**Solar-powered tool carrier for vegetable beds**

**Who needs it, and why**
- Market gardens weed, plant and carry crates by hand, or use tractors that pack the soil.
- Integrators want a light solar field vehicle that straddles one bed with tools and one seated worker. They set it up once for a grower's beds.
- Volume: 20 a year.

**Fit**
- Wheel lanes 1.2 to 1.8 m between centres, in 100 mm steps.
- Passes a 2.5 m gate at the widest setting and a 2.0 m high door.
- At most 3.4 m long with its tool frame, and 750 kg without worker and tools.
- 200 mm clear under all fixed structure.
- Turns within a circle 5 m across.

**Work**
- Two tools at once, 250 kg each, kept upright and raised at least 450 mm. Tools hang on 50 mm balls to ISO 1103.
- Picks up a 1200 x 800 pallet of 250 kg from the ground; openings 100 mm high.
- Seats a worker of 100 kg and holds 30 kg of 600 x 400 crates.
- 4.5 km/h on the track, and a steady creep of 20 m/h.
- Pulls 1 kN on a 10 per cent slope, fully loaded.
- 5.8 kW of drive at 48 V.
- Eight hours at 500 m/h on one charge; mains recharge within eight hours.
- Follows the row while the worker's hands are busy.

**Transport**
- Carried on a tractor's linkage, ISO 730 category 2: lower pins 28 mm, 825 mm apart; top pin 25.4 mm, 610 mm above them.

**Safety and surroundings**
- Emergency stops within reach at both ends. It holds on the slope when power fails.
- Rain, mud, dust and hosing down.

**Maker**
- A farm machinery firm that machines, welds, folds, cuts and paints steel, with suppliers for castings, forgings, gears, plastics, hydraulics, electronics and standard drive parts.

# The design

**What the bed asks for**

The heaviest case is two 250 kg tools, a worker and crates: about 1,310 kg. On a 10 per cent slope, with a rolling drag of a tenth of the weight on soft soil, that takes 2.6 kN, and the tool adds 1 kN. So the wheels must push 3.6 kN together. Everything has to stand in two narrow lanes or above the crop.

**Three wheels, with the worker in a lane**

Four wheels would need a second arch ahead of the worker, and either a pivot or a frame that twists on uneven ground. Three always stand. Two go under an arch over the bed. The third runs 1,920 mm ahead in the left lane, under the nose of a narrow body that carries seat and battery.

The seat's middle lies 146 mm outside the line of the left wheels, so the worker tips with 1,000 N x 0.146 m = 146 N m. The right wheel and its gearmotor, 55 kg at 1.2 m on the narrowest track, hold 650 N m.

**Drive that fits between tyre and crop**

A gearmotor on the wheel's axis would stand more than 120 mm into the bed. I put it above the tyre and run a chain down a case 61 mm wide, 22 mm clear of the tyre.

Each 48 V motor gives 6.15 N m. Through 45:1, 10 to 21 teeth and 92 per cent, a rear wheel gets 535 N m, or 1.24 kN at 430 mm radius. The smaller front wheel has 17 teeth and gives the same thrust, so the three reach 3.7 kN. At 3,000 rpm the vehicle does 5.2 km/h.

The 16B chain pulls 535 / 0.085 = 6.3 kN and breaks at 60. The tyre's middle lies 12 mm from the middle of the outer 6208 bearing, so that bearing carries the weight with little overhang.

**An arch that must not twist**

The right wheel's rated thrust twists the beam with 1.24 kN x 1.69 m = 2.1 kN m. An open channel of 3 mm sheet would see about 1,400 MPa. Closed by a welded floor, with some 214 x 98 mm enclosed, it sees 17 MPa. The winches need an opening in that floor, where the stress is higher, so a rib stands at each end of it. Above the chain case the legs are closed boxes too.

**Setting the track**

Telescopic legs with a screw would let the grower change the track, but he has one bed width. Each leg's tongue slides in the beam and is bolted through both cheeks, with shims in the play. Legs and beam both have holes every 50 mm, and each leg moves 150 mm either way.

**Two lifts on ropes**

Hydraulic cylinders would bring oil over food crops. Linear actuators long enough for the travel would stand in the bed. Each lift is a pair of parallelograms with arms of 385 mm, which keep the tool upright and raise it 530 mm between 37.5 degrees below and 50.5 above level. A winch in the beam lifts both arms through a sling.

With the arms low the hook carries about 5 kN: 250 kg acts at 305 mm from the pivot and the rope at 182, which gives 4.1, and arms and frame add the rest. Two falls put 2.5 kN in a rope that breaks at 16.

On the 1.5 m track the flat sling also pulls each arm inward with some 4.6 kN. A turnbuckle brace on each arm takes that, at about 12 kN.

The forks point forward under the arch. A pallet's middle then lies 100 to 240 mm ahead of the rear axle. Pointing back, it would lie 1.25 m behind and take 1.6 kN off a front wheel that carries about 1.9.

**Turning about one wheel**

A castor steered by the rear wheels would wander on soft soil, and a single cylinder can't swing a wheel 90 degrees each way. A worm gearmotor and a 19 to 105 tooth gear pair do it, at 240 N m rated. With worker, crates and a tool on the front lift the wheel carries some 3.3 kN, so turning its tyre at a standstill needs 3.3 kN x 0.8 x 0.08 m = 210 N m. At full lock the vehicle turns about its left rear wheel. The kingpin is bored 32 mm for the front drive's leads.

**Body and tractor hitch**

A closed arch, 100 x 62 mm, passes over the left tyre and joins the body to the leg. A 102 x 76 mm tube runs forward from it under the footboard and carries the hitch lugs.

Hung from a tractor without tool frame and forks, 630 kg with its centre some 0.8 m from the lower pins pulls the top link with 6.2 x 0.8 / 0.61 = 8.1 kN. The rear half, about 400 kg at 0.85 m, twists the arch with 3.3 kN m. A 3 mm skin would see 97 MPa, and 114 on the 1.8 m track, where that half hangs 1.0 m out; a bump that doubles this would make it yield. So the skin is 4.76 mm plate, which sees 64 and 75 MPa. The top link's arm folds away under the armrest, 863 mm up. Pins beside the tube would sit only 535 mm below it, so their lugs reach down to 610.

**Power, stops and leads**

The battery is 48 V, 100 Ah, on edge along the wall. Two 230 W modules form the roof. At 500 m/h, drag and tool take 2.3 kN x 0.14 m/s = 320 W at the wheels, so perhaps 500 W from the battery, or 4 of its 4.8 kWh in eight hours.

Stop buttons stand at both ends of the right wheel, behind the left one and at the nose. They drop two contactors, and spring brakes close. A camera under the roof finds the row. Leads for the body leave the control box through glands and run over the arch and along the wall. Those for the rear drives, winches and roof pass through its back into the leg and the beam.

**Making twenty a year**

Dies and castings don't pay at this number. Nearly all structure is S355 sheet, plate and tube, laser-cut, bent or sawn, welded and powder-coated. Hubs and kingpin are turned, with axles and kingpin in 42CrMo4. Each axle is welded into its flange outside the seal, clear of the bearing seats. 42CrMo4 tends to crack beside welds, so preheating, slow cooling and the joint's fatigue strength must be worked out before release. Gearmotors, winches, links, balls, wheels and nearly all electrics are bought.

**Assembly and service**

Weldments come first, then hubs, gearmotors, chains and the control box. Winches go into the beam, and the legs are bolted in it at the ordered track. Steering, seat, battery, roof, lifts and rear wheels follow. A rear gearmotor, once its sprocket and screws are off, rises 48 mm in its slot and comes out through the opening behind the leg's cover. A screw in each chain case takes up wear.

**Check against the brief**

- Track: the legs bolt up at every setting. On 1.5 m nine bolts a cheek hold each leg, at an estimated 6.7 kN each at peak thrust; five, in beam holes every 100 mm, would carry 10.6, about what friction holds. On 1.7 m seven bolts would carry 12 kN each and on 1.8 m six would carry 17, so thrust is limited to its rating on both. The slope needs nearly all of that, and the six then carry 9.3 kN each, where three would carry 15.5. That is close to what friction holds: to be tested. The sling's legs of 647 mm would lie too flat on 1.6 m and not reach above it, so vehicles for 1.6, 1.7 and 1.8 m come with slings of 29, 32 and 34 links a leg instead of 27. These pull each arm inward with up to 6.2 kN, and load its brace with about 16.
- Gate, door and length: met, at 2.24 m on the widest track, 1.79 m and 3.03 m.
- Mass: not yet shown. It is specified at 630 kg; the pieces add up to nearer 680, only 9 per cent under the limit of 750, so the first vehicle must be weighed.
- Ground clearance: met, 255 mm under the front chain case, and 223 mm under the hitch lugs.
- Turning circle: met, 4.5 m.
- Lifts: 530 mm met, above the 1.5 m track with the longer slings; 250 kg to be proof-loaded, on the 1.8 m track too. The balls are 50 mm to ISO 1103, as asked. The sling's legs lie 61 degrees from the vertical on 1.5 m and 68 on 1.8 m, but chain slings are rated only to 60: a lifting beam must replace them, as legs long enough for 1.8 m would leave the pulley block no room at full lift.
- Pallet: forks come down to 6 mm above the floor, and their 45 mm tines enter the 100 mm openings. A pallet fits from 1.3 m track, its load to be proved with the lifts; on 1.2 m only 9 mm a side remains. Whether pallets are needed on that track is a question for the buyer.
- Worker and crates: met. The seat's arms see under 50 MPa, and a 600 x 400 crate stands lengthwise on the deck ahead of the roof strut's foot, 10 mm over each side and some 5 over the front.
- Speed and power: met, 5.2 km/h and 5.8 kW. Creep: to be tested.
- Pull on the slope: to be tested. The drives have 4 per cent in hand, but soil drag and the front wheel's grip decide. With 250 kg at the rear and no worker, the front wheel keeps only 1.2 kN, so it must start gently uphill. With the centre of mass taken as high as 1.2 m, the slope costs that wheel 9.1 x 0.1 x 1.2 / 1.92 = 0.57 kN. The controllers limit acceleration to 0.5 m/s², which costs it 0.93 x 0.5 x 1.2 / 1.92 = 0.29 kN more and keeps it down if the load is centred at the balls. Each 100 mm farther back takes another 0.13 kN, so a limit for the tools' reach has to be set. In reverse the spring brakes can lift it too, so speed is limited to 1 km/h there: 930 kg then carry 36 J, and tipping over backward on the slope would take 67.
- Eight hours: to be tested. Recharge: met, about four hours at 25 A.
- Row following, stops and holding on the slope: to be tested.
- Hitch: lower pins, span and the top pin's height of 610 mm met; the top pin itself isn't in the model yet, only its 25.7 mm holes; strength against bumps missed. Bumps have little margin, so it must be carried slowly. Mast, arm, lugs and the 3 mm tube under the footboard, which takes the same twist as the arch, must be worked out for them.
- Rain, mud and hosing: seals and glands are in place; to be tested.

The model below doesn't yet have a hitch that is sized for bumps, the hitch's top pin, lifting beams in place of the slings, or a proven weld on the axles. These must be settled before it is released.

design.py (build123d, millimetres) builds the pieces and their assembly, and ends with product, the parts list, where each made piece names the folder of its shop programs. Its other words: bodies: what moves as one, the first standing still; joins: how the copies of a body hold; joints: a tree, each at 0 in the pose drawn; stops: copies that meet at the end of a range; loops: pins that close a linkage; couples: gears, screws, belts and cables; rolls: how it runs on the floor; cables: drawn only; order: each copy with the way it comes from, and how far; show: about six seconds of the product at work; along: threaded on before the wire is fixed; carries: the load of its use; yearly: how many are made in a year; spec: the ratings, loads, sizes and flows of such a product; drives: what moves each axis; tools: tool points with their payload. Part 1 of 5:

FILE: design.py
"""Solar tool carrier for market gardens: three driven wheels, an arch with two lifts, a side body, a solar roof.

x points to the vehicle's left, y to its rear, z up; the origin lies on the floor under the middle of the rear axle.
Legs and front carrier are drawn about the point where their tyre meets the floor, with x away from the chain case.
"""

import math

from build123d import *


# ---------------------------------------------------------------- stock
INCH = 25.4
T2, T3, T5, T6, T10, T13 = 1.9, 3.04, 4.76, 6.35, 9.53, 12.7  # sheet and plate
BEAM_TUBE, BEAM_WALL = 2 * INCH, 3  # tool beams: 2 inch tube for 50 mm
LIGHT_WALL = 1.5
CLEAR = {3: 3.4, 4: 4.5, 6: 6.6, 8: 9, 10: 11, 12: 13.5}  # clearance holes
SEAM = 0.5  # gap round a cover
TAB = 20  # tapped tab behind a cover

# ---------------------------------------------------------------- vehicle
TRACK, WHEELBASE, HEIGHT = 1500, 1920, 1790
REAR_R, FRONT_R, TYRE_W, LUG_H = 430, 350, 210, 22
REAR_RIM, FRONT_RIM, REAR_LUGS, FRONT_LUGS = 9 * INCH, 7.5 * INCH, 24, 21  # rim radii, for diameters of 18 and 15 inch
STEER, STEER_RANGE = -23, 90
LIFT_POSE = {"central": 3, "rear": 11}
LIFT_LOW, LIFT_HIGH = -37.5, 50.5  # 530 of height

# ---------------------------------------------------------------- wheel drive
CASE_IN, PLATE_OUT = -188, -127  # the chain case lies between these, 22 clear of the tyre
PLATE_IN = PLATE_OUT - T5
CHAIN_X, CHAIN_PITCH, ROLLER_D, CHAIN_INNER, TOOTH_W = -164, INCH, 15.88, 17.02, 16.2  # ISO 606 16B: breaks at 60 kN, pulls 6.3 at rated torque
CHAIN_W, CHAIN_PLATE, TOOTH_TIP = 36, 21, 7
SMALL_TEETH, REAR_TEETH, FRONT_TEETH, REAR_LINKS, FRONT_LINKS = 10, 21, 17, 58, 56
FRONT_LEAN = 35  # of the front chain from upright
BEARING_D, BEARING_OUT, BEARING_W, SEAL_D, SEAL_W = 40, 80, 18, 50, 8  # 6208
HUB_START, HUB_END, HUB_D, HUB_PILOT, HUB_BORE = PLATE_OUT - 4.2, 5, 94, 90, 72
HUB_FLANGE_D, HUB_FLANGE_T, HUB_PCD, HUB_SCREWS = 138, 12, 116, 6
HUB_FLOAT, AXLE_RELIEF = 0.2, 0.5  # end play between the housing's two shoulders; the axle is thinner between its bearings
OUTER_BEARING = HUB_END - SEAL_W - HUB_FLOAT - BEARING_W
AXLE_FLANGE, DISC_X, DISC_T, AXLE_NOSE = 10, 22, 6, 30
AXLE_FLANGE_D, WHEEL_PILOT, WHEEL_PCD, WHEEL_BOLTS = 176, 90, 150, 6
COLLAR_D, COLLAR_T, SPIGOT_D, SPIGOT_PLAY, WELD_GROOVE = 56, 4, 48, 0.05, 5  # the wheel's flange is welded on the axle's spigot, against a collar
AXLE_HEX, AXLE_END_D, OUTPUT_HEX, HEX_PLAY = 1.25 * INCH, 36, INCH, 0.08  # farm machinery hexagons carry the sprockets
SPROCKET_FACE = CHAIN_X - TOOTH_W / 2
AXLE_END = SPROCKET_FACE + 0.5
WASHER_D, HUB_PAD_D = 44, 176
GEARBOX_W, GEARBOX_HALF, GEARBOX_TOP, GEARBOX_HOLES = 120, 65, 80, 48
MOTOR_D, MOTOR_L, BRAKE_D, BRAKE_L, ENCODER_D, ENCODER_L = 116, 200, 100, 45, 58, 28
SLACKEN, TIGHTEN, OUTPUT_BOSS_D, OUTPUT_BOSS_L = 6, 26, 52, 16  # a gearbox moves in its slots for 3.5 per cent of wear
LIFT_OUT = 48  # a rear gearmotor rises so far in its slot to come out over the leg's sill
JACK_OUT, JACK_DROP, JACK_L = 11, 16, 55  # the screw in the chain case that pushes its boss
FIT, SLIP = 0.015, 0.02  # interference of a ball bearing's inner ring (k6), play of its outer one (H7)
CONE_FIT, CUP_FIT = 0.03, 0.04  # interference of a tapered bearing's rings


def pitch_radius(teeth):
    return CHAIN_PITCH / 2 / math.sin(math.pi / teeth)


def centres(teeth, run):
    return math.hypot(run * CHAIN_PITCH, pitch_radius(teeth) - pitch_radius(SMALL_TEETH))


def wrap_start(teeth, run):
    """The angle at which the chain's tight run meets both sprockets."""
    return math.degrees(math.asin((pitch_radius(teeth) - pitch_radius(SMALL_TEETH)) / centres(teeth, run)))


def free_run(teeth, links):
    """Pitches in each free run of a taut chain of so many links."""
    run = links / 2
    for _ in range(6):
        run = (links - (teeth + SMALL_TEETH) / 2 - (teeth - SMALL_TEETH) * wrap_start(teeth, run) / 180) / 2
    return run


def first_seat(teeth, run):
    """The angle of the first roller that sits on the small sprocket."""
    return wrap_start(teeth, run) + -run % 1 * 360 / SMALL_TEETH


REAR_RUN, FRONT_RUN = free_run(REAR_TEETH, REAR_LINKS), free_run(FRONT_TEETH, FRONT_LINKS)


def polar(r, degrees):
    return r * math.cos(math.radians(degrees)), r * math.sin(math.radians(degrees))


# ---------------------------------------------------------------- legs and beam
LEG_HALF, LEG_OUT, LEG_FOOT, LEG_FLOOR, LEG_TOP = 105, 26, 320, 885, 1643
LEG_INSIDE, FLOOR_TOP, ARCH_HALF = LEG_HALF - T3, LEG_FLOOR + T5, TRACK / 2 + LEG_OUT
ARCH_TOP, SHOULDER_R, SHOULDER_SPLIT, SHOULDER_START = 1745, 285, 40, 1448
SHOULDER_Z = ARCH_TOP - SHOULDER_R
HAUNCH = [(CASE_IN, 1420, 150), (-310, 1555, 400), (-490, 1604)]
CASE_TOP, WEB_TOP, LEG_DRIVER_Z = 1085, 1470, 1415
LINTEL_IN, LINTEL_OUT, LINTEL_PORT = -230.5, 23.7, (-32, 60, 140)
LINER_LOW, LINER_FACE = 490, LEG_INSIDE - T5
CASE_TABS, COVER_TABS = (LEG_FOOT + T3 + TAB / 2, 780, 1050), (965, 1210, 1432)
LONG_TAB = 30
CASE_TAB_Y, TAB_Y = LINER_FACE - TAB / 2, LEG_INSIDE - LONG_TAB + TAB / 2
SHIM_T = 0.5  # the legs slide in the beam with this play; shims fill it under the bolts, which clamp bare faces at 100 N m
BEAM_LOW, BEAM_INSIDE, SOFFIT_HALF, SOFFIT_TAB_X = 1608, LEG_HALF + SHIM_T, 257, 90
BEAM_FLOOR, HATCH = LEG_TOP + 1, (-95, 225, 86)  # the floor that closes the beam, and its opening for the winches
BOLT_Z, TRACK_STEP, FIRST_BOLT, BEAM_BOLTS = 1626, 50, 280, 9  # each leg slides 150 in or out by these steps: tracks of 1200 to 1800
GUARD_X, GUARD_W, GUARD_KNEE, GUARD_END, GUARD_DROP, STOP_Z = 80, 60, 205, 345, 12, 838
GUARD_SLOPE = math.degrees(math.atan2(GUARD_DROP, GUARD_END - GUARD_KNEE))
GUARD_CLIP, STOP_PORT = Pos(0, GUARD_KNEE, FLOOR_TOP) * Rot(-GUARD_SLOPE, 0, 0) * Pos(0, 65), (6, 985)  # a stop button's lead
FLARE_TOP, FLARE_LEAN = 1085, 25
CHEEK_BOLTS = ((-22, 1030), (-112, 1030))
SCALE_X, SCALE_W, SCALE_LOW, SCALE_L, SCALE_STEP = -118, 26, 1095, 470, 20
BOX_LOW, BOX_TOP, BOX_OUT, BOX_SKIRT, BOX_TAB_Y = 950, 1445, 145, 14, 45
BOX_HALF, BOX_R, BOX_GLAND_X, GLAND_D = 99.5, 10, 116, 25
BOX_GLANDS = {"plus": 1000, "minus": 1048, "front": 1088, "solar": 1126, "signals": 1164}  # in the side toward the driver
BOX_SWITCHES = {"Key switch": 1260, "Solar isolator": 1323}
GASKET_T, GASKET_SET, GASKET_OVER = 3, 2, 2  # foam, free and squeezed, and its margin outside the rim
BOX_RIM, SEAL_WASHER_T = BOX_OUT - T2 - GASKET_SET, 1
BOX_PORT_Z, BOX_PORTS = 1418, (-52, 0, 52)  # cable ways into the leg

# ---------------------------------------------------------------- lifts
LIFT_X, BRACE_X, PIVOT_Y, PIVOT_Z, LINK_DROP, ARM_L = -157, -27, 140, 930, 400, 385
PIN_D, PIN_PLAY, PIN_HOLE, PIN_FLATS, PIN_HEAD_T, PIN_THREAD, PIN_THREAD_L = 20, 0.06, 20.3, INCH, 6, 12, 20
LUG_GAP, LUG_R, BOSS_D, BOSS_L, BUSH_D = 1.625 * INCH, 21, 1.25 * INCH, 40, 23
LUG_OUT = LUG_GAP / 2 + T5
PIN_GRIP = 2 * LUG_OUT + 0.5
ARM_GAP, PEAK, PEAK_PIN_D, SLING_AT, ARM_WEB_Z = 29, (235, 125), 0.625 * INCH, (315, 25), -15
BRACE_END = (45, 255)  # beside the arm, and along it
BRACE_EYE_T, BRACE_RIB_W = 12, 32
BALL_D, BALL_OUT, BALL_DROPS, BALL_STEM, BALL_THREAD, BALL_STUD = 50, 52, (135, 330, 535), 50, 20, 24  # ISO 1103 balls
SHELF_T, SHELF_L, SPINE_BACK, SPINE_FRONT = INCH, 44, -52, 8
LINK_WIRE, LINK_PITCH, LINK_INNER = 6, 18, 7.8  # grade 80 chain: works at 11 kN, pulls 5.2 at the rated load

# Each lift hangs by a two-leg sling on the hook of a pulley block; the central lift's gear is as the rear one's
WINCH_Y, WINCH_SIDE, WINCH_HOLES, WINCH_PLATE_L = 52, 88, ((-55, -22), (-55, 22), (74, -22), (74, 22)), 200
WINCH_Z = ARCH_TOP - T3 - T5 - WINCH_SIDE / 2
ROPE_D, DRUM_D, SHEAVE_R, DEAD_END, ROPE_SLOT = 5, 50, 32, 52, (60, 45)  # the rope's dead end lies under the winch
BLOCK_R, BLOCK_DROP, BLOCK_T, HOOK_T, BLOCK_HOOK_L, SLING_HOOK_L, SLING_LINKS = 42, 50, 26, 10, 40, 88, 27
RING_WIRE, MASTER_R, SWIVEL_T, SWIVEL_GAP, BAIL_R, BAIL_L, EYE_T = 10, 22, 10, 10.5, 25, 37, 5
SLING_HALF = TRACK / 2 + LIFT_X - (BOSS_L + SWIVEL_GAP) / 2


def saddle_at(radius):
    """How far from a ring's centre the saddle of a hook lies in it."""
    return math.sqrt((radius - RING_WIRE / 2) ** 2 - (HOOK_T / 2) ** 2)


SLING_CHAIN = BAIL_L + saddle_at(BAIL_R) + SLING_HOOK_L  # from the arm to the first link
SLING_H = math.sqrt((SLING_CHAIN + SLING_LINKS * LINK_PITCH + MASTER_R - RING_WIRE / 2) ** 2 - SLING_HALF**2)
SLING_SLOPE = math.degrees(math.atan2(SLING_H, SLING_HALF))
BLOCK_UP = SLING_H + saddle_at(MASTER_R) + BLOCK_HOOK_L + BLOCK_DROP

# The depth stops: each handle lies over its scale, pinned to a plain rail; its chain, shortened in a grab hook, takes the arm when the rope is paid out
DEPTH_X, DEPTH_H, DEPTH_PIN_Y, DEPTH_HOLES, DEPTH_PIN_D = -148, 20, 10.5, range(1250, 1560, 40), 8
HANDLE_IN, HANDLE_OUT, HANDLE_TOP, HANDLE_LOW, HANDLE_BAR, HANDLE_EYE = -9, 57, -10, -150, 16, (-14, -180)  # from its pin and its rail
HANDLE_Z, HANDLE_FACE, EAR_R, EAR_GAP, EAR_L = 1410, DEPTH_H - DEPTH_PIN_Y, 9, T5 + 0.6, 42
CLEVIS_L, COTTER_AT, COTTER_R, COTTER_WIRE = 22, 17, 7.5, 1
GRAB_PIN, GRAB_L, CHAIN_D, CHAIN_LOW, CHAIN_RISE = 8, 45, 12, (115, 20), 60  # the slack chain hangs between the arm's plates, and rises to its peak


def arm_point(point, angle):
    """Where a point of the arm lies, out from the leg's middle and above the floor."""
    return Vector(PIVOT_Y, PIVOT_Z) + Vector(*point).rotate(Axis.Z, angle)


def rope_run(angle):
    """From the sling's pins to the winch."""
    return Vector(WINCH_Y, WINCH_Z - DEAD_END) - arm_point(SLING_AT, angle)


def bearing_of(way):
    return math.degrees(math.atan2(way.Y, way.X))


# ---------------------------------------------------------------- tool frame and forks
BALL_X = TRACK / 2 + LIFT_X
TOP_BEAM_UP, LOW_BEAM_DOWN = 10, BALL_DROPS[2] - BALL_DROPS[0] - BEAM_TUBE / 2  # from the upper balls
HEAD_L, HEAD_BOLTS = 205, (125, 180)
TOP_BEAM_HALF, LOW_BEAM_HALF, POST_X, RING_R, RING_HOLE = BALL_X - 100, BALL_X - 42, 420, 39, 51.5
FORK_X, FORK_W, FORK_L, FORK_HEEL, FORK_DEPTH, TINE_H, HEEL_R = (-190, 235), 100, 995, 555, 48, 45, 40
FORK_TOP, LOOP_H, LOOP_R, LOOP_BAR = TOP_BEAM_UP + BEAM_TUBE / 2, 66, 42, 16
LATCH_GAP, HOOK_PLAY, JAW_W, JAW_UP, KNOB_D, KNOB_STUD = 28, 1, 44, 22, 40, 110
LATCH_Z, KNOB_Z = (-LOW_BEAM_DOWN - BEAM_TUBE / 2 - drop for drop in (LATCH_GAP, 7))  # the knob's stud passes under the low beam

# ---------------------------------------------------------------- side body
WALL_X, WALL_KINK, BODY_LOW, ARMREST_Z, ARMREST_W, WALL_HIGH = 625, -850, 310, 900, 72, 1150
WALL_OUT = WALL_X + T3
WALL_ANGLE = math.degrees(math.atan2(ARCH_HALF - T3 - WALL_X, -LEG_HALF - WALL_KINK))
WALL_RUN = (-LEG_HALF - WALL_KINK) / math.cos(math.radians(WALL_ANGLE))
TOE_Y, DASH_Y, DASH_Z, NOSE_LOW, NOSE_TOP, NOSE_TIP, NOSE_OUT = -1490, -1615, 650, 965, 1075, -2075, 915
NOSE_FLOOR, NOSE_RIB, NOSE_TABS = NOSE_LOW + T6, 88, (-1630, -1880, -2050)
ARMREST_KNEE, ARMREST_END = -1335, -1425
SPINE_IN, SPINE_OUT, SPINE_TOP, SPINE_R = 800, 900, 947, 200  # the closed arch over the left wheel, which joins the body to the leg
OUTRIGGER_R, OUTRIGGER_X, OUTRIGGER_HALF = 12, SPINE_OUT + 12, LEG_INSIDE + T5  # the box beside the left leg, in which the arch ends
POST_FRONT, POST_BACK, POST_TOP, SOFFIT_R, GUSSET_TOP = -520, -458, 550, 330, 1100
HITCH_SPAN, HITCH_PIN_D, HITCH_PIN_L, TOP_LINK_D, TOP_LINK_GAP = 825, 28, 68, 25.7, 52  # ISO 730 category 2
HITCH_X, HITCH_Y, HITCH_Z, HITCH_LUG_R, HITCH_COLLAR_T, HITCH_THREAD, HITCH_STUD = 960, -950, 253, 30, 6, 20, 38
MAST_Y, MAST_TUBE, MAST_WALL, MAST_H = -888, 2.5 * INCH, T5, 610  # the top link's height over the lower pins
TOP_ARM_TUBE, TOP_ARM_HEEL, TOP_LUG_R, TOP_LUG_L = 1.5 * INCH, 20, 28, 60
TOP_ARM_SWING = 112.3  # the arm lies under the armrest; swung out, it holds the top link over the lower pins
FRICTION_T = 2  # rubber washers on the arm, drawn free
TOP_ARM_AT = (WALL_OUT + TOP_LINK_GAP / 2 + T6, HITCH_Y, HITCH_Z + MAST_H)
TOP_ARM_L = HITCH_X - TOP_ARM_AT[0]
KEEL_W, KEEL_H, KEEL_FRONT = 4 * INCH, 3 * INCH, -1490  # the tube behind the wall's lower edge that takes the body's twist
KEEL_X, FOOT_Z = SPINE_OUT - KEEL_W / 2, BODY_LOW + KEEL_H  # the footboard lies on it
FOOT_TOP, FOOT_END, STEP_OUT, STEP_BACK, NECK = FOOT_Z + T3, -1440, 995, -1110, 70
SEAT_Z, SEAT_OUT, SEAT_FRONT, SEAT_ARM, BRACKET_Y, BRACKET_OUT = 690, 1035, -995, (18, 55), -982, 845  # the seat stands out on two arms
FOOT_RIBS, STEP_RIBS = (BRACKET_Y, -1150, -1300, -1440), (-1130, -1230)
DECK_X, DECK_W, DECK_BACK, DECK_FRONT, DECK_LIP = 775, 380, -1450, -2105, 32
SCALLOP, SCALLOP_DEPTH = (28, 62, 112, 146), 28  # each of the front edge's two, from the deck's middle
DIAMOND_W, DIAMOND_H, DIAMOND_WEB = 41, 72, 5
BATTERY, BATTERY_AT, BATTERY_HOLES = (170, 445, 285), (783, -752), (-60, 0, 150)  # slim, on edge along the wall
BATTERY_FACE, PLUG_Y, PLUG_Z, KEY_AT, CHARGER_LEAD = BATTERY_AT[0] + BATTERY[0] / 2, -562, 560, (-680, 600), (-930, 600)  # on its outer side
SEAT_AT, SEAT_W, SEAT_H, SEAT_HOLES = (896, -800), 360, 318, (220, 200)
JOYSTICK_Y, JOYSTICK_L, MAGNET_D, MAGNET_T = -1000, 190, 43, 6
DASH_PORT, RIB_NOTCH = (660, 1045), (700, 70, 24)  # cable ways
SWUNG = Plane((WALL_X, WALL_KINK, 0), x_dir=(*polar(1, 90 - WALL_ANGLE), 0), z_dir=(*polar(1, -WALL_ANGLE), 0))  # the wall beside the seat
SPINE_CLIPS, SPINE_FOOT_CLIP = {"Cable clip": (840, -280), "Large clip": (864, -300)}, 725  # the screws of the harness's clips
SWUNG_CLIPS, WALL_CLIPS, SEAT_NOTCH = ((130, 711), (250, 711)), ((-1092, 834), (-1338, 834)), (864, 912, 46)

# ---------------------------------------------------------------- front carrier and steering
CARRIER_TOP, CARRIER_BACK, CARRIER_LEFT, CASE_LOW = 900, 215, 70, 255
HEAD_BACK, HEAD_FRONT, HEAD_R, HEAD_CHIN, CASE_BACK = -200, -390, 18, (-422, 740), -248
CASE = [(CASE_BACK, CARRIER_TOP), (HEAD_FRONT, CARRIER_TOP), HEAD_CHIN, (-75, CASE_LOW), (100, CASE_LOW), (125, 330)]
CARRIER_KNEE = (CARRIER_BACK, 700, 100)
CASE_FASTENINGS = ((0, 0.35), (2, 0.2), (2, 0.75), (5, 0.35), (5, 0.7))  # side of the case, and how far along it
NOSE_STOP, STOP_TONGUE_Z, CARRIER_DRIVER = (-60, -396, 686), 726, (128, 805)
MODULE, GEAR_TEETH, PINION_TEETH, BACKLASH, PINION_BORE, PINION_W = 3, 105, 19, 0.15, 25, 26
PINION_Y = MODULE * (GEAR_TEETH + PINION_TEETH) / 2
GEAR_Z, GEAR_BORE, GEAR_PCD, GEAR_BOLTS = 912, 84, 116, 6
KINGPIN_D, KINGPIN_BORE, KINGPIN_TOP, KINGPIN_FILLET = 60, 32, 1035, 1.4  # 110 MPa at the wheel's peak thrust
KINGPIN_FLANGE_D, KINGPIN_PILOT, PILOT_D, LAND_D, LAND_SEAL_W = 138, 6, 50, 75, 10
TAPER_OUT, TAPER_W, SLEEVE_LOW, SLEEVE_TOP, SLEEVE_D, SLEEVE_BORE = 95, 23, 935, 1022, 112, 86  # 32012
SLEEVE_FLANGE_D, SLEEVE_FLANGE_T, SLEEVE_PCD, SLEEVE_BOLTS, NUT_PITCH, NUT_T = 163, 10, 140, 6, 2, 11
LOWER_TAPER = SLEEVE_LOW + LAND_SEAL_W + 1
WORM_HOLES, WORM_HALF, WORM_H, WORM_PILOT = 44, 56, 85, 50  # size 50
GUARD_HALF, GUARD_LOW, GUARD_GAP, GUARD_SCREWS = 54, 903, 4, ((-67, 265), (67, 265))  # over the pinion
DRUM_SWEEP, DRUM_BORE, DRUM_SCREWS, DRUM_FLOOR_SCREWS = 135, 190, (204, 110), (80, 240)  # the dark drum round the gear

# ---------------------------------------------------------------- roof
PANEL_L, PANEL_W, PANEL_T, ROOF_X, ROOF_BACK = 1330, 1000, 35, 30, 340
CELL, CELL_GAP, CELL_CORNER, FIELD_GAP = 155, 5, 10, 22
RAIL_W, RAIL_H, RAIL_TOP, RAIL_HALF, PANEL_HOLE_IN = INCH, 1.5 * INCH, 1738, 420, 16
RAIL_FLOOR, SPACER_D, SPACER_HOLE = RAIL_TOP - RAIL_H + LIGHT_WALL, 0.5625 * INCH, 14.5  # spacers and screws bear on the rail's lower wall
RAIL_ENDS = (ROOF_BACK - 2, ROOF_BACK - 2 * PANEL_W + 2)
RAIL_HOLES = [ROOF_BACK - k * PANEL_W - d for k in (0, 1) for d in (PANEL_HOLE_IN, PANEL_W - PANEL_HOLE_IN)]
STRUT_TUBE, STRUT_GRIP, STRUT_END, STRUT_LUG_H = 1.5 * INCH, 40, 18, 36
STRUT_FOOT = Vector(655, -1480, NOSE_TOP + T3 + STRUT_LUG_H)
STRUT_HEAD = Vector(140, -1000, RAIL_TOP - RAIL_H - T6 - STRUT_LUG_H)
SADDLE, SADDLE_BOLTS = (110, 76), (90, 52)
STRUT_L = (STRUT_HEAD - STRUT_FOOT).length
CAMERA_Y, CAMERA_HOLES = -1460, 40
ROOF_PORT, JUNCTION = (-60, 1570), (365, 340)  # in the legs, and under a module

# ---------------------------------------------------------------- electrics
UNITS = {  # length, width, height, cooling fins
    "Traction controller": (150, 90, 45, 7), "Steering driver": (120, 60, 35, 5), "Winch driver": (90, 46, 35, 4),
    "Solar regulator": (150, 48, 50, 4), "Converter": (90, 44, 35, 4), "Vision computer": (150, 46, 50, 4), "Contactor": (150, 56, 46, 0),
    "Fuse block": (150, 64, 46, 0), "Safety relay": (90, 44, 35, 0), "Charger": (200, 140, 70, 9),
}
UNIT_FOOT, UNIT_EAR, SOCKET_H = 3, 12, 5
IN_BOX = [("Contactor", 0, 1003), ("Fuse block", 0, 1068), ("Winch driver", -47, 1128), ("Winch driver", 47, 1128), ("Converter", -47, 1178),
          ("Safety relay", 47, 1178), ("Solar regulator", 0, 1323), ("Vision computer", 0, 1374)]
UNIT_SCREWS = {**{n: (3, "Cap screw M3x6") for n, _, _ in IN_BOX}, "Charger": (6, "Button screw M6x10"),
               **{n: (4, "Cap screw M4x8") for n in ("Traction controller", "Steering driver")}}
BOARD, BOARD_T, BOARD_HOLES, BOARD_Z, STANDOFF_L, STANDOFF_D = (130, 90), 1.6, (120, 80), 1250, 10, 4.2
BOARD_PLUGS = {"supply": (-42, -34), "safety": (42, -34), "front": (54, -12), "remote": (54, 16), "arch": (0, 35), "computer": (-35, 35),
               "winches": (-54, 16)}
CHARGER_AT, STEERING_DRIVER_AT = (725, 540), (661, -1750)
SMALL_PORT_D, LARGE_PORT_D = 12, 32  # holes for grommets
CLIPS, CLIP_T = {"Small clip": 6, "Cable clip": 24, "Large clip": 32}, 1.5  # bores
STOP_BOX, STOP_DEPTH, STOP_HOLES, STOP_TAP = 64, 52, 40, 11


def unit_holes(name):
    return [(s * (UNITS[name][0] - UNIT_EAR) / 2, 0) for s in (-1, 1)]


def clip_centre(name):
    """Beside its screw, and off the wall."""
    return CLIPS[name] / 2 + 7, CLIPS[name] / 2 + CLIP_T


def ring_of(pcd, count, start=0):
    return [polar(pcd / 2, start + 360 * k / count) for k in range(count)]


def corners_of(width, height):
    return [(a * width / 2, b * height / 2) for a in (-1, 1) for b in (-1, 1)]


def moved(points, a, b):
    return [(p + a, q + b) for p, q in points]


# ================================================================ sketches that several pieces share
def outline(corners):
    """A closed outline through corners (a, b), or (a, b, radius) where they are rounded."""
    with BuildSketch() as sketch:
        Polygon(*[c[:2] for c in corners], align=None)
        for a, b, radius in (c for c in corners if len(c) > 2):
            fillet(sketch.vertices().sort_by_distance((a, b, 0))[0], radius)
    return sketch.sketch


def beside(path, gap):
    """The corners of a line that runs gap to the left of path, and the way each one turns."""
    ways = [(Vector(*q[:2]) - Vector(*p[:2])).normalized() for p, q in zip(path, path[1:])]
    found = []
    for p, a, b in zip(path, [ways[0], *ways], [*ways, ways[-1]]):
        shift = Vector(-a.Y - b.Y, a.X + b.X) * (gap / (1 + a.dot(b)))
        found.append((p[0] + shift.X, p[1] + shift.Y, a.cross(b).Z))
    return found


def strip(path, thickness):
    """The section of a bent sheet that lies left of path; a corner's third number is its radius on the path's side."""
    other = beside(path, thickness)
    far = [(a, b, p[2] - math.copysign(thickness, turn)) if len(p) > 2 else (a, b) for p, (a, b, turn) in zip(path, other)]
    return outline([*path, *far[::-1]])


def lattice(border):
    """Diamond windows whose middles lie inside the convex, anticlockwise border."""
    a0, b0 = min(p[0] for p in border), min(p[1] for p in border)
    spots = [(a0 + (i + j % 2 / 2) * DIAMOND_W, b0 + j * DIAMOND_H / 2) for j in range(16) for i in range(16)]
    sides = list(zip(border, [*border[1:], border[0]]))
    inside = [s for s in spots if all((q[0] - p[0]) * (s[1] - p[1]) >= (q[1] - p[1]) * (s[0] - p[0]) for p, q in sides)]
    shrink = 1 - DIAMOND_WEB * math.hypot(1 / DIAMOND_W, 1 / DIAMOND_H)
    w, h = shrink * DIAMOND_W / 2, shrink * DIAMOND_H / 2
    with BuildSketch() as sketch:
        with Locations(*inside):
            Polygon((w, 0), (0, h), (-w, 0), (0, -h), align=None)
    return sketch.sketch


def holes(points, diameter):
    with BuildSketch() as sketch:
        with Locations(*points):
            Circle(diameter / 2)
    return sketch.sketch


def tube_section(width, height, wall):
    with BuildSketch() as sketch:
        RectangleRounded(width, height, 2 * wall)
        RectangleRounded(width - 2 * wall, height - 2 * wall, wall, mode=Mode.SUBTRACT)
    return sketch.sketch


def arch_face(shift):
    """The arch's outer line with its two round shoulders."""
    return outline([(shift - ARCH_HALF, 0), (shift + ARCH_HALF, 0), (shift + ARCH_HALF, ARCH_TOP, SHOULDER_R),
                    (shift - ARCH_HALF, ARCH_TOP, SHOULDER_R)])


def shoulder(centre, thickness, start, end):
    """The section of a skin rolled to the shoulder, between two angles."""
    at = lambda r, a: (centre + polar(r, a)[0], SHOULDER_Z + polar(r, a)[1])
    with BuildSketch() as sketch:
        with BuildLine():
            for r in (SHOULDER_R, SHOULDER_R - thickness):
                ThreePointArc(at(r, start), at(r, (start + end) / 2), at(r, end))
            for a in (start, end):
                Line(at(SHOULDER_R, a), at(SHOULDER_R - thickness, a))
        make_face()
    return sketch.sketch


def drive_holes(axle_z, distance, lean, turn, reach=TIGHTEN):
    """Holes of a chain plate: the hub's seat and screws, and slots in which the gearbox tightens the chain."""
    with BuildSketch() as sketch:
        with Locations(Pos(0, axle_z)):
            Circle(HUB_PILOT / 2 + 0.15)
            with Locations(*ring_of(HUB_PCD, HUB_SCREWS)):
                Circle(CLEAR[8] / 2)
        with Locations(Pos(0, axle_z) * Rot(0, 0, lean) * Pos(0, distance + (reach - SLACKEN) / 2)):
            SlotCenterToCenter(SLACKEN + reach, OUTPUT_BOSS_D + 0.6, rotation=90)
        with Locations(Pos(0, axle_z) * Rot(0, 0, lean) * Pos(0, distance + (TIGHTEN - SLACKEN) / 2) * Rot(0, 0, turn - lean)):
            with Locations(*corners_of(2 * GEARBOX_HOLES, 2 * GEARBOX_HOLES)):
                SlotCenterToCenter(SLACKEN + TIGHTEN, CLEAR[8], rotation=90 + lean - turn)
    return sketch.sketch


def involute_wheel(teeth):  # without the radius that a hob leaves in the roots
    """Module 3, 20 degrees, a tooth on +x."""
    pitch = MODULE * teeth / 2
    base, tip, root = pitch * math.cos(math.radians(20)), pitch + MODULE, pitch - 1.25 * MODULE
    roll = lambda r: math.degrees(math.tan(math.acos(base / r)) - math.acos(base / r))
    half = lambda r: 90 / teeth - math.degrees(BACKLASH / 2 / pitch) + roll(pitch) - roll(max(r, base))
    low = max(base, root)
    with BuildSketch() as sketch:
        with BuildLine():
            for k in range(teeth):
                a, step = 360 * k / teeth, 360 / teeth
                for side in (-1, 1):
                    ThreePointArc(*[polar(r, a + side * half(r)) for r in (low, (2 * low + tip) / 3, tip)])
                    if low > root:
                        Line(polar(root, a + side * half(low)), polar(low, a + side * half(low)))
                Line(polar(tip, a - half(tip)), polar(tip, a + half(tip)))
                Line(polar(root, a + half(low)), polar(root, a + step - half(low)))
        make_face()
    return sketch.sketch


def keyed_bore(diameter, width, depth):
    with BuildSketch() as sketch:
        Circle(diameter / 2)
        Rectangle(diameter / 2 + depth, width, align=(Align.MIN, Align.CENTER))
    return sketch.sketch


def hexagon(flats):
    with BuildSketch() as sketch:
        RegularPolygon(flats / 2, 6, major_radius=False)
    return sketch.sketch


ON_BASE = (Align.CENTER, Align.CENTER, Align.MIN)


# ================================================================ legs
def make_leg_cheek():
    with BuildPart() as part:
        with BuildSketch(Plane.XZ):
            add(outline([(CASE_IN, LEG_FOOT), (PLATE_OUT, LEG_FOOT), (PLATE_OUT, LEG_FLOOR, 8), (LEG_OUT + 1, LEG_FLOOR), (LEG_OUT + 1, LEG_TOP),
                         (HAUNCH[-1][0], LEG_TOP), *HAUNCH[::-1]]))
            add(arch_face(-TRACK / 2), mode=Mode.INTERSECT)
            add(holes([(x, BOLT_Z) for x in leg_bolts()], CLEAR[12]), mode=Mode.SUBTRACT)
            add(holes([ROOF_PORT, STOP_PORT], SMALL_PORT_D), mode=Mode.SUBTRACT)
            add(holes([(SCALE_X, SCALE_LOW + z) for z in scale_holes()], 3), mode=Mode.SUBTRACT)
        extrude(amount=T3 / 2, both=True)
    return part.part


def make_left_rear_cheek():
    with BuildPart() as part:
        add(make_leg_cheek())
        extrude(Plane.XZ * holes(CHEEK_BOLTS, CLEAR[10]), T3, both=True, mode=Mode.SUBTRACT)
    return part.part


def make_leg_liner():  # stiffens the open chain case and backs the pivot lugs
    with BuildPart() as part:
        with BuildSketch(Plane.XZ):
            add(outline([(CASE_IN + T2, LINER_LOW), (PLATE_IN, LINER_LOW), (PLATE_IN, CASE_TOP), (CASE_IN + T2, CASE_TOP)]))
        extrude(amount=T5 / 2, both=True)
    return part.part


def leg_bolts():
    return [FIRST_BOLT - TRACK / 2 + k * TRACK_STEP for k in range(BEAM_BOLTS)]


def scale_holes():
    return (10, SCALE_L - 10)


def make_leg_web():  # outer wall of the chain case; above the tyre it carries gearmotor and controller
    with BuildPart() as part:
        with BuildSketch(Plane.YZ.offset(PLATE_IN)):
            add(outline([(-LEG_INSIDE, LEG_FOOT), (LEG_INSIDE, LEG_FOOT), (LEG_INSIDE, WEB_TOP), (-LEG_INSIDE, WEB_TOP)]))
            add(drive_holes(REAR_R, centres(REAR_TEETH, REAR_RUN), 0, 0, LIFT_OUT), mode=Mode.SUBTRACT)
            add(holes(moved(unit_holes("Traction controller"), 0, LEG_DRIVER_Z), 4), mode=Mode.SUBTRACT)
        extrude(amount=T5)
    return part.part


def make_leg_floor():
    with BuildPart() as part:
        with BuildSketch():
            add(outline([(PLATE_OUT, -LEG_INSIDE), (LEG_OUT, -LEG_INSIDE), (LEG_OUT, LEG_INSIDE), (PLATE_OUT, LEG_INSIDE)]))
            add(holes([(LEG_OUT - 20, 0)], 6), mode=Mode.SUBTRACT)  # drain
        extrude(amount=T5)
    return part.part


def make_guard_ledge():  # between the right leg and its wheel guard
    with BuildPart() as part:
        with BuildSketch():
            add(outline([(LEG_OUT, -LEG_INSIDE), (GUARD_X - GUARD_W / 2, -LEG_INSIDE), (GUARD_X - GUARD_W / 2, LEG_INSIDE), (LEG_OUT, LEG_INSIDE)]))
        extrude(amount=T5)
    return part.part


def make_leg_sole():
    with BuildPart() as part:
        with BuildSketch():
            Rectangle(PLATE_IN - CASE_IN, 2 * LEG_INSIDE)
            Circle(3, mode=Mode.SUBTRACT)  # drain
        extrude(amount=T3)
    return part.part


def make_leg_shelf():  # with web and haunch it closes the leg against the twist of the other wheel's thrust
    with BuildPart() as part:
        with BuildSketch():
            add(outline([(CASE_IN + T2, -LEG_INSIDE), (PLATE_IN, -LEG_INSIDE), (PLATE_IN, LEG_INSIDE), (CASE_IN + T2, LEG_INSIDE)]))
        extrude(amount=T5)
    return part.part


def make_leg_lintel():  # over the web and the cover's opening; the cables pass through it
    with BuildPart() as part:
        with BuildSketch():
            add(outline([(LINTEL_IN, -LEG_INSIDE), (LINTEL_OUT, -LEG_INSIDE), (LINTEL_OUT, LEG_INSIDE), (LINTEL_IN, LEG_INSIDE)]))
            with Locations((LINTEL_PORT[0], 0)):
                RectangleRounded(*LINTEL_PORT[1:], 20, mode=Mode.SUBTRACT)
        extrude(amount=-T5)
    return part.part


def make_haunch_skin():
    with BuildPart() as part:
        with BuildSketch(Plane.XZ):
            add(strip([*HAUNCH[::-1], (CASE_IN, CASE_TOP)], T2))
        extrude(amount=LEG_INSIDE, both=True)
    return part.part


def make_shoulder_skin():
    with BuildPart() as part:
        with BuildSketch(Plane.XZ):
            add(shoulder(LEG_OUT - SHOULDER_R, T2, 0, SHOULDER_SPLIT))
            add(strip([(LEG_OUT, SHOULDER_START), (LEG_OUT, SHOULDER_Z)], T2))
        extrude(amount=LEG_INSIDE, both=True)
    return part.part


def make_leg_cap():  # keeps rain out of the leg at every track, and closes its tongue; its seams are dressed flush
    end = LEG_OUT - SHOULDER_R + math.sqrt((SHOULDER_R - T2) ** 2 - (LEG_TOP - SHOULDER_Z) ** 2)
    with BuildPart() as part:
        with BuildSketch():
            add(outline([(HAUNCH[-1][0], -LEG_INSIDE), (end, -LEG_INSIDE), (end, LEG_INSIDE), (HAUNCH[-1][0], LEG_INSIDE)]))
        extrude(amount=-T2)
    return part.part


def make_nut_bar():  # takes the bolts that set the track
    bolts = leg_bolts()
    with BuildPart() as part:
        with BuildSketch(Plane.XZ):
            with Locations((sum(bolts) / len(bolts), 0)):
                Rectangle(bolts[-1] - bolts[0] + 30, 26)
            add(holes([(x, 0) for x in bolts], 12), mode=Mode.SUBTRACT)
        extrude(amount=T13 / 2, both=True)
    return part.part


def make_tab_of(length):
    with BuildPart() as part:
        with BuildSketch():
            with Locations((-TAB / 2, 0)):
                Rectangle(length, TAB, align=(Align.MIN, Align.CENTER))
            Circle(3, mode=Mode.SUBTRACT)
        extrude(amount=-T6)
    return part.part


def make_cover_tab():
    return make_tab_of(TAB)


def make_long_tab():
    return make_tab_of(LONG_TAB)


def cover_face(low, high, tabs, tab_y=TAB_Y):
    half = LEG_INSIDE - SEAM
    with BuildSketch() as sketch:
        add(outline([(-half, low + SEAM, 3), (half, low + SEAM, 3), (half, high - SEAM, 3), (-half, high - SEAM, 3)]))
        add(holes([(s * tab_y, z) for s in (-1, 1) for z in tabs], CLEAR[6]), mode=Mode.SUBTRACT)
    return sketch.sketch


def make_chain_cover():
    with BuildPart() as part:
        with BuildSketch(Plane.YZ.offset(CASE_IN)):
            add(cover_face(LEG_FOOT + T3, CASE_TOP, CASE_TABS, CASE_TAB_Y))
        extrude(amount=T2)
    return part.part


def make_leg_cover():
    with BuildPart() as part:
        with BuildSketch(Plane.YZ.offset(LEG_OUT)):
            add(cover_face(SPINE_TOP, SHOULDER_START, COVER_TABS))
        extrude(amount=-T3)
    return part.part


def make_pivot_lug():
    reach = PIVOT_Y - LEG_HALF
    with BuildPart() as part:
        with BuildSketch(Plane.YZ):
            add(outline([(-reach, -34), (LUG_R, -LUG_R + 3, 15), (LUG_R, LUG_R - 3, 15), (-reach, 34)]))
            Circle(PIN_HOLE / 2, mode=Mode.SUBTRACT)
        extrude(amount=T5 / 2, both=True)
    return part.part


def make_brace_rib():  # takes the pull of a brace's lugs to web and sill
    with BuildPart() as part:
        with BuildSketch():
            with Locations((PLATE_OUT, 0)):
                Rectangle(LEG_OUT - T6 - PLATE_OUT, BRACE_RIB_W, align=(Align.MIN, Align.CENTER))
        extrude(amount=T6 / 2, both=True)
    return part.part


def make_depth_rail():
    """Stands on edge beside the scale; a pin holds the handle in one of its holes."""
    with BuildPart() as part:
        with BuildSketch(Plane.YZ):
            add(outline([(0, SCALE_LOW), (DEPTH_H, SCALE_LOW + DEPTH_H, 15), (DEPTH_H, SCALE_LOW + SCALE_L - DEPTH_H, 15), (0, SCALE_LOW + SCALE_L)]))
            add(holes([(DEPTH_PIN_Y, z) for z in DEPTH_HOLES], DEPTH_PIN_D + 0.3), mode=Mode.SUBTRACT)
        extrude(amount=T5 / 2, both=True)
    return part.part


def flare_length():
    return (FLARE_TOP - FLOOR_TOP) / math.cos(math.radians(FLARE_LEAN))


def make_flare():
    """The sloping plate over the pivots, whose ear props the wheel guard."""
    foot, out = -flare_length(), GUARD_X + GUARD_W / 2
    with BuildPart() as part:
        with BuildSketch(Plane.XZ):
            add(outline([(-110, 0), (-110, -104, 10), (22, -104, 12), (38, -62, 14), (out - 26, -125, 60), (out - 26, foot), (out, foot),
                         (out, -105, 90), (45, -12, 60), (LEG_OUT, 0)]))
        extrude(amount=T3 / 2, both=True)
    return part.part


def make_guard_of(start):
    with BuildPart() as part:
        with BuildSketch(Plane.YZ):
            add(strip([(GUARD_END, STOP_Z - STOP_BOX / 2), (GUARD_END, FLOOR_TOP - GUARD_DROP, 2 * T3), (GUARD_KNEE, FLOOR_TOP, 2 * T3),
                       (start, FLOOR_TOP)], T3))
        extrude(amount=GUARD_W / 2, both=True)
        with BuildSketch(Plane.XZ.offset(-GUARD_END)):
            add(holes([(s * STOP_HOLES / 2, STOP_Z) for s in (-1, 1)], CLEAR[4]))
        extrude(amount=T3, mode=Mode.SUBTRACT)
        with Locations(GUARD_CLIP):
            Hole(2, T3)
    return part.part


def make_guard_strip():
    return make_guard_of(0)


def make_tail_strip():
    return make_guard_of(OUTRIGGER_HALF)


def make_guard_web_of(start):
    top = FLOOR_TOP + 18
    with BuildPart() as part:
        with BuildSketch(Plane.YZ):
            add(outline([(0, top - 45), (170, top - 50, 400), (GUARD_END, STOP_Z - 32), (GUARD_END, FLOOR_TOP - GUARD_DROP), (GUARD_KNEE, top, 500),
                         (0, top)]))
            for window in ([(15, 872), (80, 871), (80, 882), (15, 882)], [(95, 870), (180, 864), (180, 881), (95, 882)],
                           [(195, 860), (255, 843), (255, 874), (195, 879)], [(270, 838), (330, 822), (330, 867), (270, 872)]):
                if window[0][0] > start:
                    add(outline([(*p, 3) for p in window]), mode=Mode.SUBTRACT)
            with Locations((start, top)):
                Rectangle(GUARD_END, GUARD_END, align=(Align.MAX, Align.CENTER), mode=Mode.SUBTRACT)
        extrude(amount=T3 / 2, both=True)
    return part.part


def make_guard_web():
    return make_guard_web_of(0)


def make_tail_web():
    return make_guard_web_of(OUTRIGGER_HALF)


def make_scale():
    """Shows the lift's height; a tick every 20."""
    with BuildPart() as part:
        with BuildSketch():
            Rectangle(SCALE_W, SCALE_L, align=(Align.CENTER, Align.MIN))
            add(holes([(0, y) for y in scale_holes()], CLEAR[3]), mode=Mode.SUBTRACT)
        extrude(amount=T2)
        with BuildSketch(Plane.XY.offset(T2)):
            for y, length in scale_ticks():
                with Locations((0, y)):
                    Rectangle(length, 0.2)
        extrude(amount=-0.3, mode=Mode.SUBTRACT)
    return part.part


def scale_ticks():
    return [(35 + k * SCALE_STEP, 22 if k % 5 == 0 else 12) for k in range(21)]


def make_sleeve_of(outer, wall, length):
    with BuildPart() as part:
        with BuildSketch():
            Circle(outer / 2)
            Circle(outer / 2 - wall, mode=Mode.SUBTRACT)
        extrude(amount=length)
    return part.part


ROOF_SPACER = (SPACER_D, 2.5, HEIGHT - PANEL_T - RAIL_FLOOR)
STRUT_SLEEVE = (SPACER_D, 2, STRUT_GRIP)
BEAM_SLEEVE = (SPACER_D, 2, BEAM_TUBE)
HUB_SPACER = (1.875 * INCH, 3.7, OUTER_BEARING - HUB_START - BEARING_W)


def make_roof_spacer():
    return make_sleeve_of(*ROOF_SPACER)


def make_strut_sleeve():
    return make_sleeve_of(*STRUT_SLEEVE)


def make_beam_sleeve():  # keeps a coupling head's bolt from crushing the tube
    return make_sleeve_of(*BEAM_SLEEVE)


def make_hub_spacer():
    return make_sleeve_of(*HUB_SPACER)


# ================================================================ control box
def make_box_back():
    """The left leg's cover, which carries the electrics."""
    with BuildPart() as part:
        with BuildSketch(Plane.YZ.offset(LEG_OUT)):
            add(cover_face(SPINE_TOP, SHOULDER_START, COVER_TABS))
            add(holes([(y, BOX_PORT_Z) for y in BOX_PORTS], LARGE_PORT_D), mode=Mode.SUBTRACT)
            for name, *at in IN_BOX:
                add(holes(moved(unit_holes(name), *at), 3), mode=Mode.SUBTRACT)
            add(holes(moved(corners_of(*BOARD_HOLES), 0, BOARD_Z), STANDOFF_D), mode=Mode.SUBTRACT)
        extrude(amount=-T3)
    return part.part


def make_box_half_of(side):
    """Half of the box's wall, folded; the halves meet in the middle of top and bottom."""
    with BuildPart() as part:
        with BuildSketch(Plane.YZ.offset(LEG_OUT)):
            add(strip([(0, BOX_LOW), (side * BOX_HALF, BOX_LOW, BOX_R), (side * BOX_HALF, BOX_TOP, BOX_R), (0, BOX_TOP)][::side], T3))
        extrude(amount=BOX_RIM - LEG_OUT)
    return part.part


def make_box_side():
    with BuildPart() as part:
        add(make_box_half_of(1))
        extrude(Pos(0, 0, BOX_LOW) * holes([(BOX_RIM - 10, 15)], 4), T3, mode=Mode.SUBTRACT)  # lets condensation out
    return part.part


def make_box_front():
    with BuildPart() as part:
        add(make_box_half_of(-1))
        with BuildSketch(Plane.XZ.offset(BOX_HALF)):
            add(holes([(BOX_GLAND_X, z) for z in (*BOX_GLANDS.values(), *BOX_SWITCHES.values())], GLAND_D + 0.4))
        extrude(amount=-T3, mode=Mode.SUBTRACT)
    return part.part


def box_screws():
    return [(s * BOX_TAB_Y, z) for s in (-1, 1) for z in (BOX_LOW + T3 + TAB / 2, BOX_TOP - T3 - TAB / 2)]


def make_box_lid():
    half, r = BOX_HALF + GASKET_OVER + 2 * T2, 2 * T2
    with BuildPart() as part:
        with BuildSketch(Plane.XY.offset(BOX_LOW - GASKET_OVER)):
            add(strip([(BOX_OUT - BOX_SKIRT, -half), (BOX_OUT, -half, r), (BOX_OUT, half, r), (BOX_OUT - BOX_SKIRT, half)], T2))
        extrude(amount=BOX_TOP - BOX_LOW + 2 * GASKET_OVER)
        with BuildSketch(Plane.YZ.offset(BOX_OUT)):
            add(holes(box_screws(), CLEAR[6]))
        extrude(amount=-T2, mode=Mode.SUBTRACT)
    return part.part


def make_control_board():
    with BuildPart() as part:
        with BuildSketch():
            Rectangle(*BOARD)
            add(holes(corners_of(*BOARD_HOLES), 3.2), mode=Mode.SUBTRACT)
        extrude(amount=BOARD_T)
    return part.part


# ================================================================ beam and roof frame
def make_beam_cheek():
    with BuildPart() as part:
        with BuildSketch(Plane.XZ):
            add(arch_face(0))
            Rectangle(2 * TRACK, 2 * BEAM_LOW, mode=Mode.SUBTRACT)
            add(holes([(s * (FIRST_BOLT + k * TRACK_STEP), BOLT_Z) for s in (-1, 1) for k in range(-3, BEAM_BOLTS)], CLEAR[12]), mode=Mode.SUBTRACT)
            with Locations(*[(ROOF_X + s * RAIL_HALF, RAIL_TOP - RAIL_H) for s in (-1, 1)]):  # the rails lie on the floors of their holes
                Rectangle(RAIL_W + 0.6, RAIL_H + 0.6, align=(Align.CENTER, Align.MIN), mode=Mode.SUBTRACT)
        extrude(amount=T3 / 2, both=True)
    return part.part


def winch_screws():
    return [(x, e * WINCH_Y + y) for e in (-1, 1) for x, y in WINCH_HOLES]


def make_beam_top():
    centre = ARCH_HALF - SHOULDER_R
    with BuildPart() as part:
        with BuildSketch(Plane.XZ):
            add(shoulder(centre, T3, SHOULDER_SPLIT + 1, 90))
            add(shoulder(-centre, T3, 90, 179 - SHOULDER_SPLIT))
            add(strip([(centre, ARCH_TOP), (-centre, ARCH_TOP)], T3))
        extrude(amount=BEAM_INSIDE, both=True)
        with BuildSketch(Plane.XY.offset(ARCH_TOP)):
            add(holes(winch_screws(), CLEAR[8]))
        extrude(amount=-T3, mode=Mode.SUBTRACT)
    return part.part


def make_winch_plate():  # takes the winches' torque into the cheeks
    with BuildPart() as part:
        with BuildSketch():
            Rectangle(WINCH_PLATE_L, 2 * BEAM_INSIDE)
            add(holes(winch_screws(), CLEAR[8]), mode=Mode.SUBTRACT)
        extrude(amount=-T5)
    return part.part


def make_beam_floor():  # closes the beam against the twist of the right wheel's thrust
    half = ARCH_HALF - SHOULDER_R + math.sqrt((SHOULDER_R - T3) ** 2 - (BEAM_FLOOR + T3 - SHOULDER_Z) ** 2)
    with BuildPart() as part:
        with BuildSketch():
            Rectangle(2 * half, 2 * BEAM_INSIDE)
            with Locations(((HATCH[0] + HATCH[1]) / 2, 0)):
                RectangleRounded(HATCH[1] - HATCH[0], 2 * HATCH[2], 20, mode=Mode.SUBTRACT)
        extrude(amount=T3)
    return part.part


def make_beam_rib():  # keeps the beam square at each end of its opening
    with BuildPart() as part:
        with BuildSketch(Plane.YZ):
            add(outline([(-BEAM_INSIDE, BEAM_FLOOR + T3), (BEAM_INSIDE, BEAM_FLOOR + T3), (BEAM_INSIDE, ARCH_TOP - T3), (-BEAM_INSIDE, ARCH_TOP - T3)]))
        extrude(amount=T3 / 2, both=True)
    return part.part


def soffit_screws():
    return corners_of(2 * SOFFIT_TAB_X, 2 * BEAM_INSIDE - TAB)


def make_beam_soffit():
    with BuildPart() as part:
        with BuildSketch():
            RectangleRounded(2 * SOFFIT_HALF, 2 * (LEG_INSIDE - SEAM), 3)  # the legs pass it on the narrow tracks
            add(holes(soffit_screws(), CLEAR[6]), mode=Mode.SUBTRACT)
            with Locations((0, -LEG_INSIDE), (0, LEG_INSIDE)):  # the ropes swing in these
                RectangleRounded(2 * ROPE_SLOT[0], 2 * (LEG_INSIDE - ROPE_SLOT[1]), 8, mode=Mode.SUBTRACT)
        extrude(amount=T2)
    return part.part


def rail_holes():
    return [*RAIL_HOLES, *(CAMERA_Y + s * CAMERA_HOLES / 2 for s in (-1, 1))]

def make_roof_rail():
    with BuildPart() as part:
        with BuildSketch(Plane.XZ.offset(-RAIL_ENDS[0])):
            add(tube_section(RAIL_W, RAIL_H, LIGHT_WALL))
        extrude(amount=RAIL_ENDS[0] - RAIL_ENDS[1])
        with Locations(*[(0, y, RAIL_H / 2) for y in rail_holes()]):
            CounterBoreHole(CLEAR[8] / 2, SPACER_HOLE / 2, RAIL_H / 2, RAIL_H)
    return part.part


def make_tube_of(width, height, wall, length, cross=(), diameter=0):
    """A length of tube along x, about its middle, with holes along y."""
    with BuildPart() as part:
        with BuildSketch(Plane.YZ):
            add(tube_section(width, height, wall))
        extrude(amount=length / 2, both=True)
        if cross:
            with BuildSketch(Plane.XZ):
                add(holes([(x, 0) for x in cross], diameter))
            extrude(amount=width, both=True, mode=Mode.SUBTRACT)
    return part.part


TOP_ARM_TUBE_L = TOP_ARM_HEEL + TOP_ARM_L - TOP_LUG_L
TUBES = {  # width, height, wall, length, cross holes, their diameter
    "roof_tie": (RAIL_H, RAIL_H, LIGHT_WALL, 2 * RAIL_HALF - RAIL_W),
    "roof_strut": (STRUT_TUBE, STRUT_TUBE, LIGHT_WALL, STRUT_L + 2 * STRUT_END, (-STRUT_L / 2, STRUT_L / 2), SPACER_HOLE),
    "hitch_mast": (MAST_TUBE, MAST_TUBE, MAST_WALL, ARMREST_Z - T3 - FOOT_TOP),
    "keel": (KEEL_W, KEEL_H, BEAM_WALL, POST_FRONT - KEEL_FRONT),
    "top_link_arm": (TOP_ARM_TUBE, TOP_ARM_TUBE, BEAM_WALL, TOP_ARM_TUBE_L, (TOP_ARM_HEEL - TOP_ARM_TUBE_L / 2,), PIN_D + 0.5),
    "top_beam": (BEAM_TUBE, BEAM_TUBE, BEAM_WALL, 2 * TOP_BEAM_HALF, [s * (BALL_X - x) for s in (-1, 1) for x in HEAD_BOLTS], SPACER_HOLE),
    "low_beam": (BEAM_TUBE, BEAM_TUBE, BEAM_WALL, 2 * LOW_BEAM_HALF),
    "frame_post": (BEAM_TUBE, BEAM_TUBE, BEAM_WALL, TOP_BEAM_UP + LOW_BEAM_DOWN - BEAM_TUBE),
}


def make_roof_tie():
    return make_tube_of(*TUBES["roof_tie"])


def make_roof_strut():
    return make_tube_of(*TUBES["roof_strut"])


def make_keel():
    return make_tube_of(*TUBES["keel"])


def make_keel_cap():
    with BuildPart() as part:
        with BuildSketch(Plane.XZ):
            RectangleRounded(KEEL_W - BEAM_WALL, KEEL_H - BEAM_WALL, 1.5 * BEAM_WALL)
        extrude(amount=T3 / 2, both=True)
    return part.part


def make_hitch_mast():
    return make_tube_of(*TUBES["hitch_mast"])


def make_top_link_arm():
    return make_tube_of(*TUBES["top_link_arm"])


def make_top_beam():
    return make_tube_of(*TUBES["top_beam"])


def make_low_beam():
    return make_tube_of(*TUBES["low_beam"])


def make_frame_post():
    return make_tube_of(*TUBES["frame_post"])


def make_saddle_of(thickness, hole):
    """One of two plates that clamp the strut's head on the roof tie, wherever the track puts it."""
    with BuildPart() as part:
        with BuildSketch():
            RectangleRounded(*SADDLE, 8)
            add(holes(corners_of(*SADDLE_BOLTS), hole), mode=Mode.SUBTRACT)
        extrude(amount=thickness)
    return part.part


def make_strut_saddle():
    return make_saddle_of(T6, CLEAR[8])


def make_saddle_cap():
    return make_saddle_of(T10, 8)


def make_strut_lug():
    with BuildPart() as part:
        with BuildSketch(Plane.XZ):
            add(outline([(-22, -STRUT_LUG_H), (22, -STRUT_LUG_H), (17, 17, 14), (-17, 17, 14)]))
            Circle(CLEAR[10] / 2, mode=Mode.SUBTRACT)
        extrude(amount=T6 / 2, both=True)
    return part.part


# ================================================================ side body
def wall_at(y):
    """The wall's outer face, where it swings out toward the leg."""
    return WALL_X + T3 / math.cos(math.radians(WALL_ANGLE)) + (y - WALL_KINK) * math.tan(math.radians(WALL_ANGLE))


def nose_side(low):
    """The line round the front wheel, from the toe at that height."""
    toe = TOE_Y + (DASH_Y - TOE_Y) * (low - BODY_LOW) / (DASH_Z - BODY_LOW)
    return [(toe, low, 2 * T3), (DASH_Y, DASH_Z, 2 * T3), (DASH_Y, NOSE_LOW, 50), (NOSE_TIP, NOSE_LOW), (NOSE_TIP, NOSE_TOP)]


def kick_lattice(low, high):
    """The windows of a sloping panel in front of the feet, between two of its bends."""
    way = Vector(0, high[0] - low[0], high[1] - low[1])
    right, left, first, last = WALL_OUT + 62, NOSE_OUT - 55, 62, way.length - 55
    return Plane((0, *low[:2]), x_dir=(1, 0, 0), z_dir=Vector(1, 0, 0).cross(way)) * lattice([(right, first), (left, first), (left, last), (right, last)])


def make_body_wall():
    margin = 8  # flat kept on each side of the bend
    heel = (POST_BACK + 8 - WALL_KINK) / math.cos(math.radians(WALL_ANGLE))
    with BuildPart() as part:
        with BuildSketch(Plane.XY.offset(BODY_LOW)):
            add(strip([(ARCH_HALF - T3, -LEG_HALF), (WALL_X, WALL_KINK, 2 * T3), (WALL_X, NOSE_TIP)], T3))
        extrude(amount=ARMREST_Z - BODY_LOW)
        with BuildSketch(Plane.XY):
            with Locations((WALL_X, WALL_KINK - margin)):
                Rectangle(50, -NOSE_TIP, align=(Align.CENTER, Align.MAX))
        extrude(amount=WALL_HIGH, mode=Mode.SUBTRACT)
        with BuildSketch(SWUNG):
            with Locations((margin, 0)):
                Rectangle(TRACK, WALL_HIGH, align=Align.MIN)
        extrude(amount=25, both=True, mode=Mode.SUBTRACT)
        with BuildSketch(Plane.YZ.offset(WALL_X)):  # beside the footwell
            add(outline([(WALL_KINK - margin, BODY_LOW), *nose_side(BODY_LOW), (ARMREST_END, NOSE_TOP), (ARMREST_KNEE, ARMREST_Z, 40),
                         (WALL_KINK - margin, ARMREST_Z)]))
            add(lattice([(-1420, 400), (-1075, 400), (-995, 600), (-995, 800), (-1440, 800), (-1470, 730), (-1470, 560)]), mode=Mode.SUBTRACT)
            for y, z in ((-1487, 400), (-1533, 525)):
                with Locations((y, z)):
                    SlotOverall(95, 24, rotation=110, mode=Mode.SUBTRACT)
            add(holes(WALL_CLIPS, 4), mode=Mode.SUBTRACT)
        extrude(amount=T3)
        with BuildSketch(SWUNG):  # beside the seat, and over the tyre to the leg
            add(outline([(margin, BODY_LOW), (heel, BODY_LOW), (heel, 640, 200), (510, 805, 200), (630, 880, 30), (655, 978, 20), (WALL_RUN, 978),
                         (WALL_RUN, WALL_HIGH), (390, WALL_HIGH, 400), (190, 1045, 400), (margin + 12, ARMREST_Z), (margin, ARMREST_Z)]))
            add(lattice([(110, 770), (330, 770), (400, 900), (400, 1085), (370, 1085), (190, 985), (110, 900)]), mode=Mode.SUBTRACT)
            add(holes([(560, 1040)], 90), mode=Mode.SUBTRACT)
            add(holes(SWUNG_CLIPS, 4), mode=Mode.SUBTRACT)
        extrude(amount=T3)
    return part.part


def battery_holes():
    inner, outer, half = BATTERY_HOLES
    return [(x, s * half) for x in (inner, outer) for s in (-1, 1)]
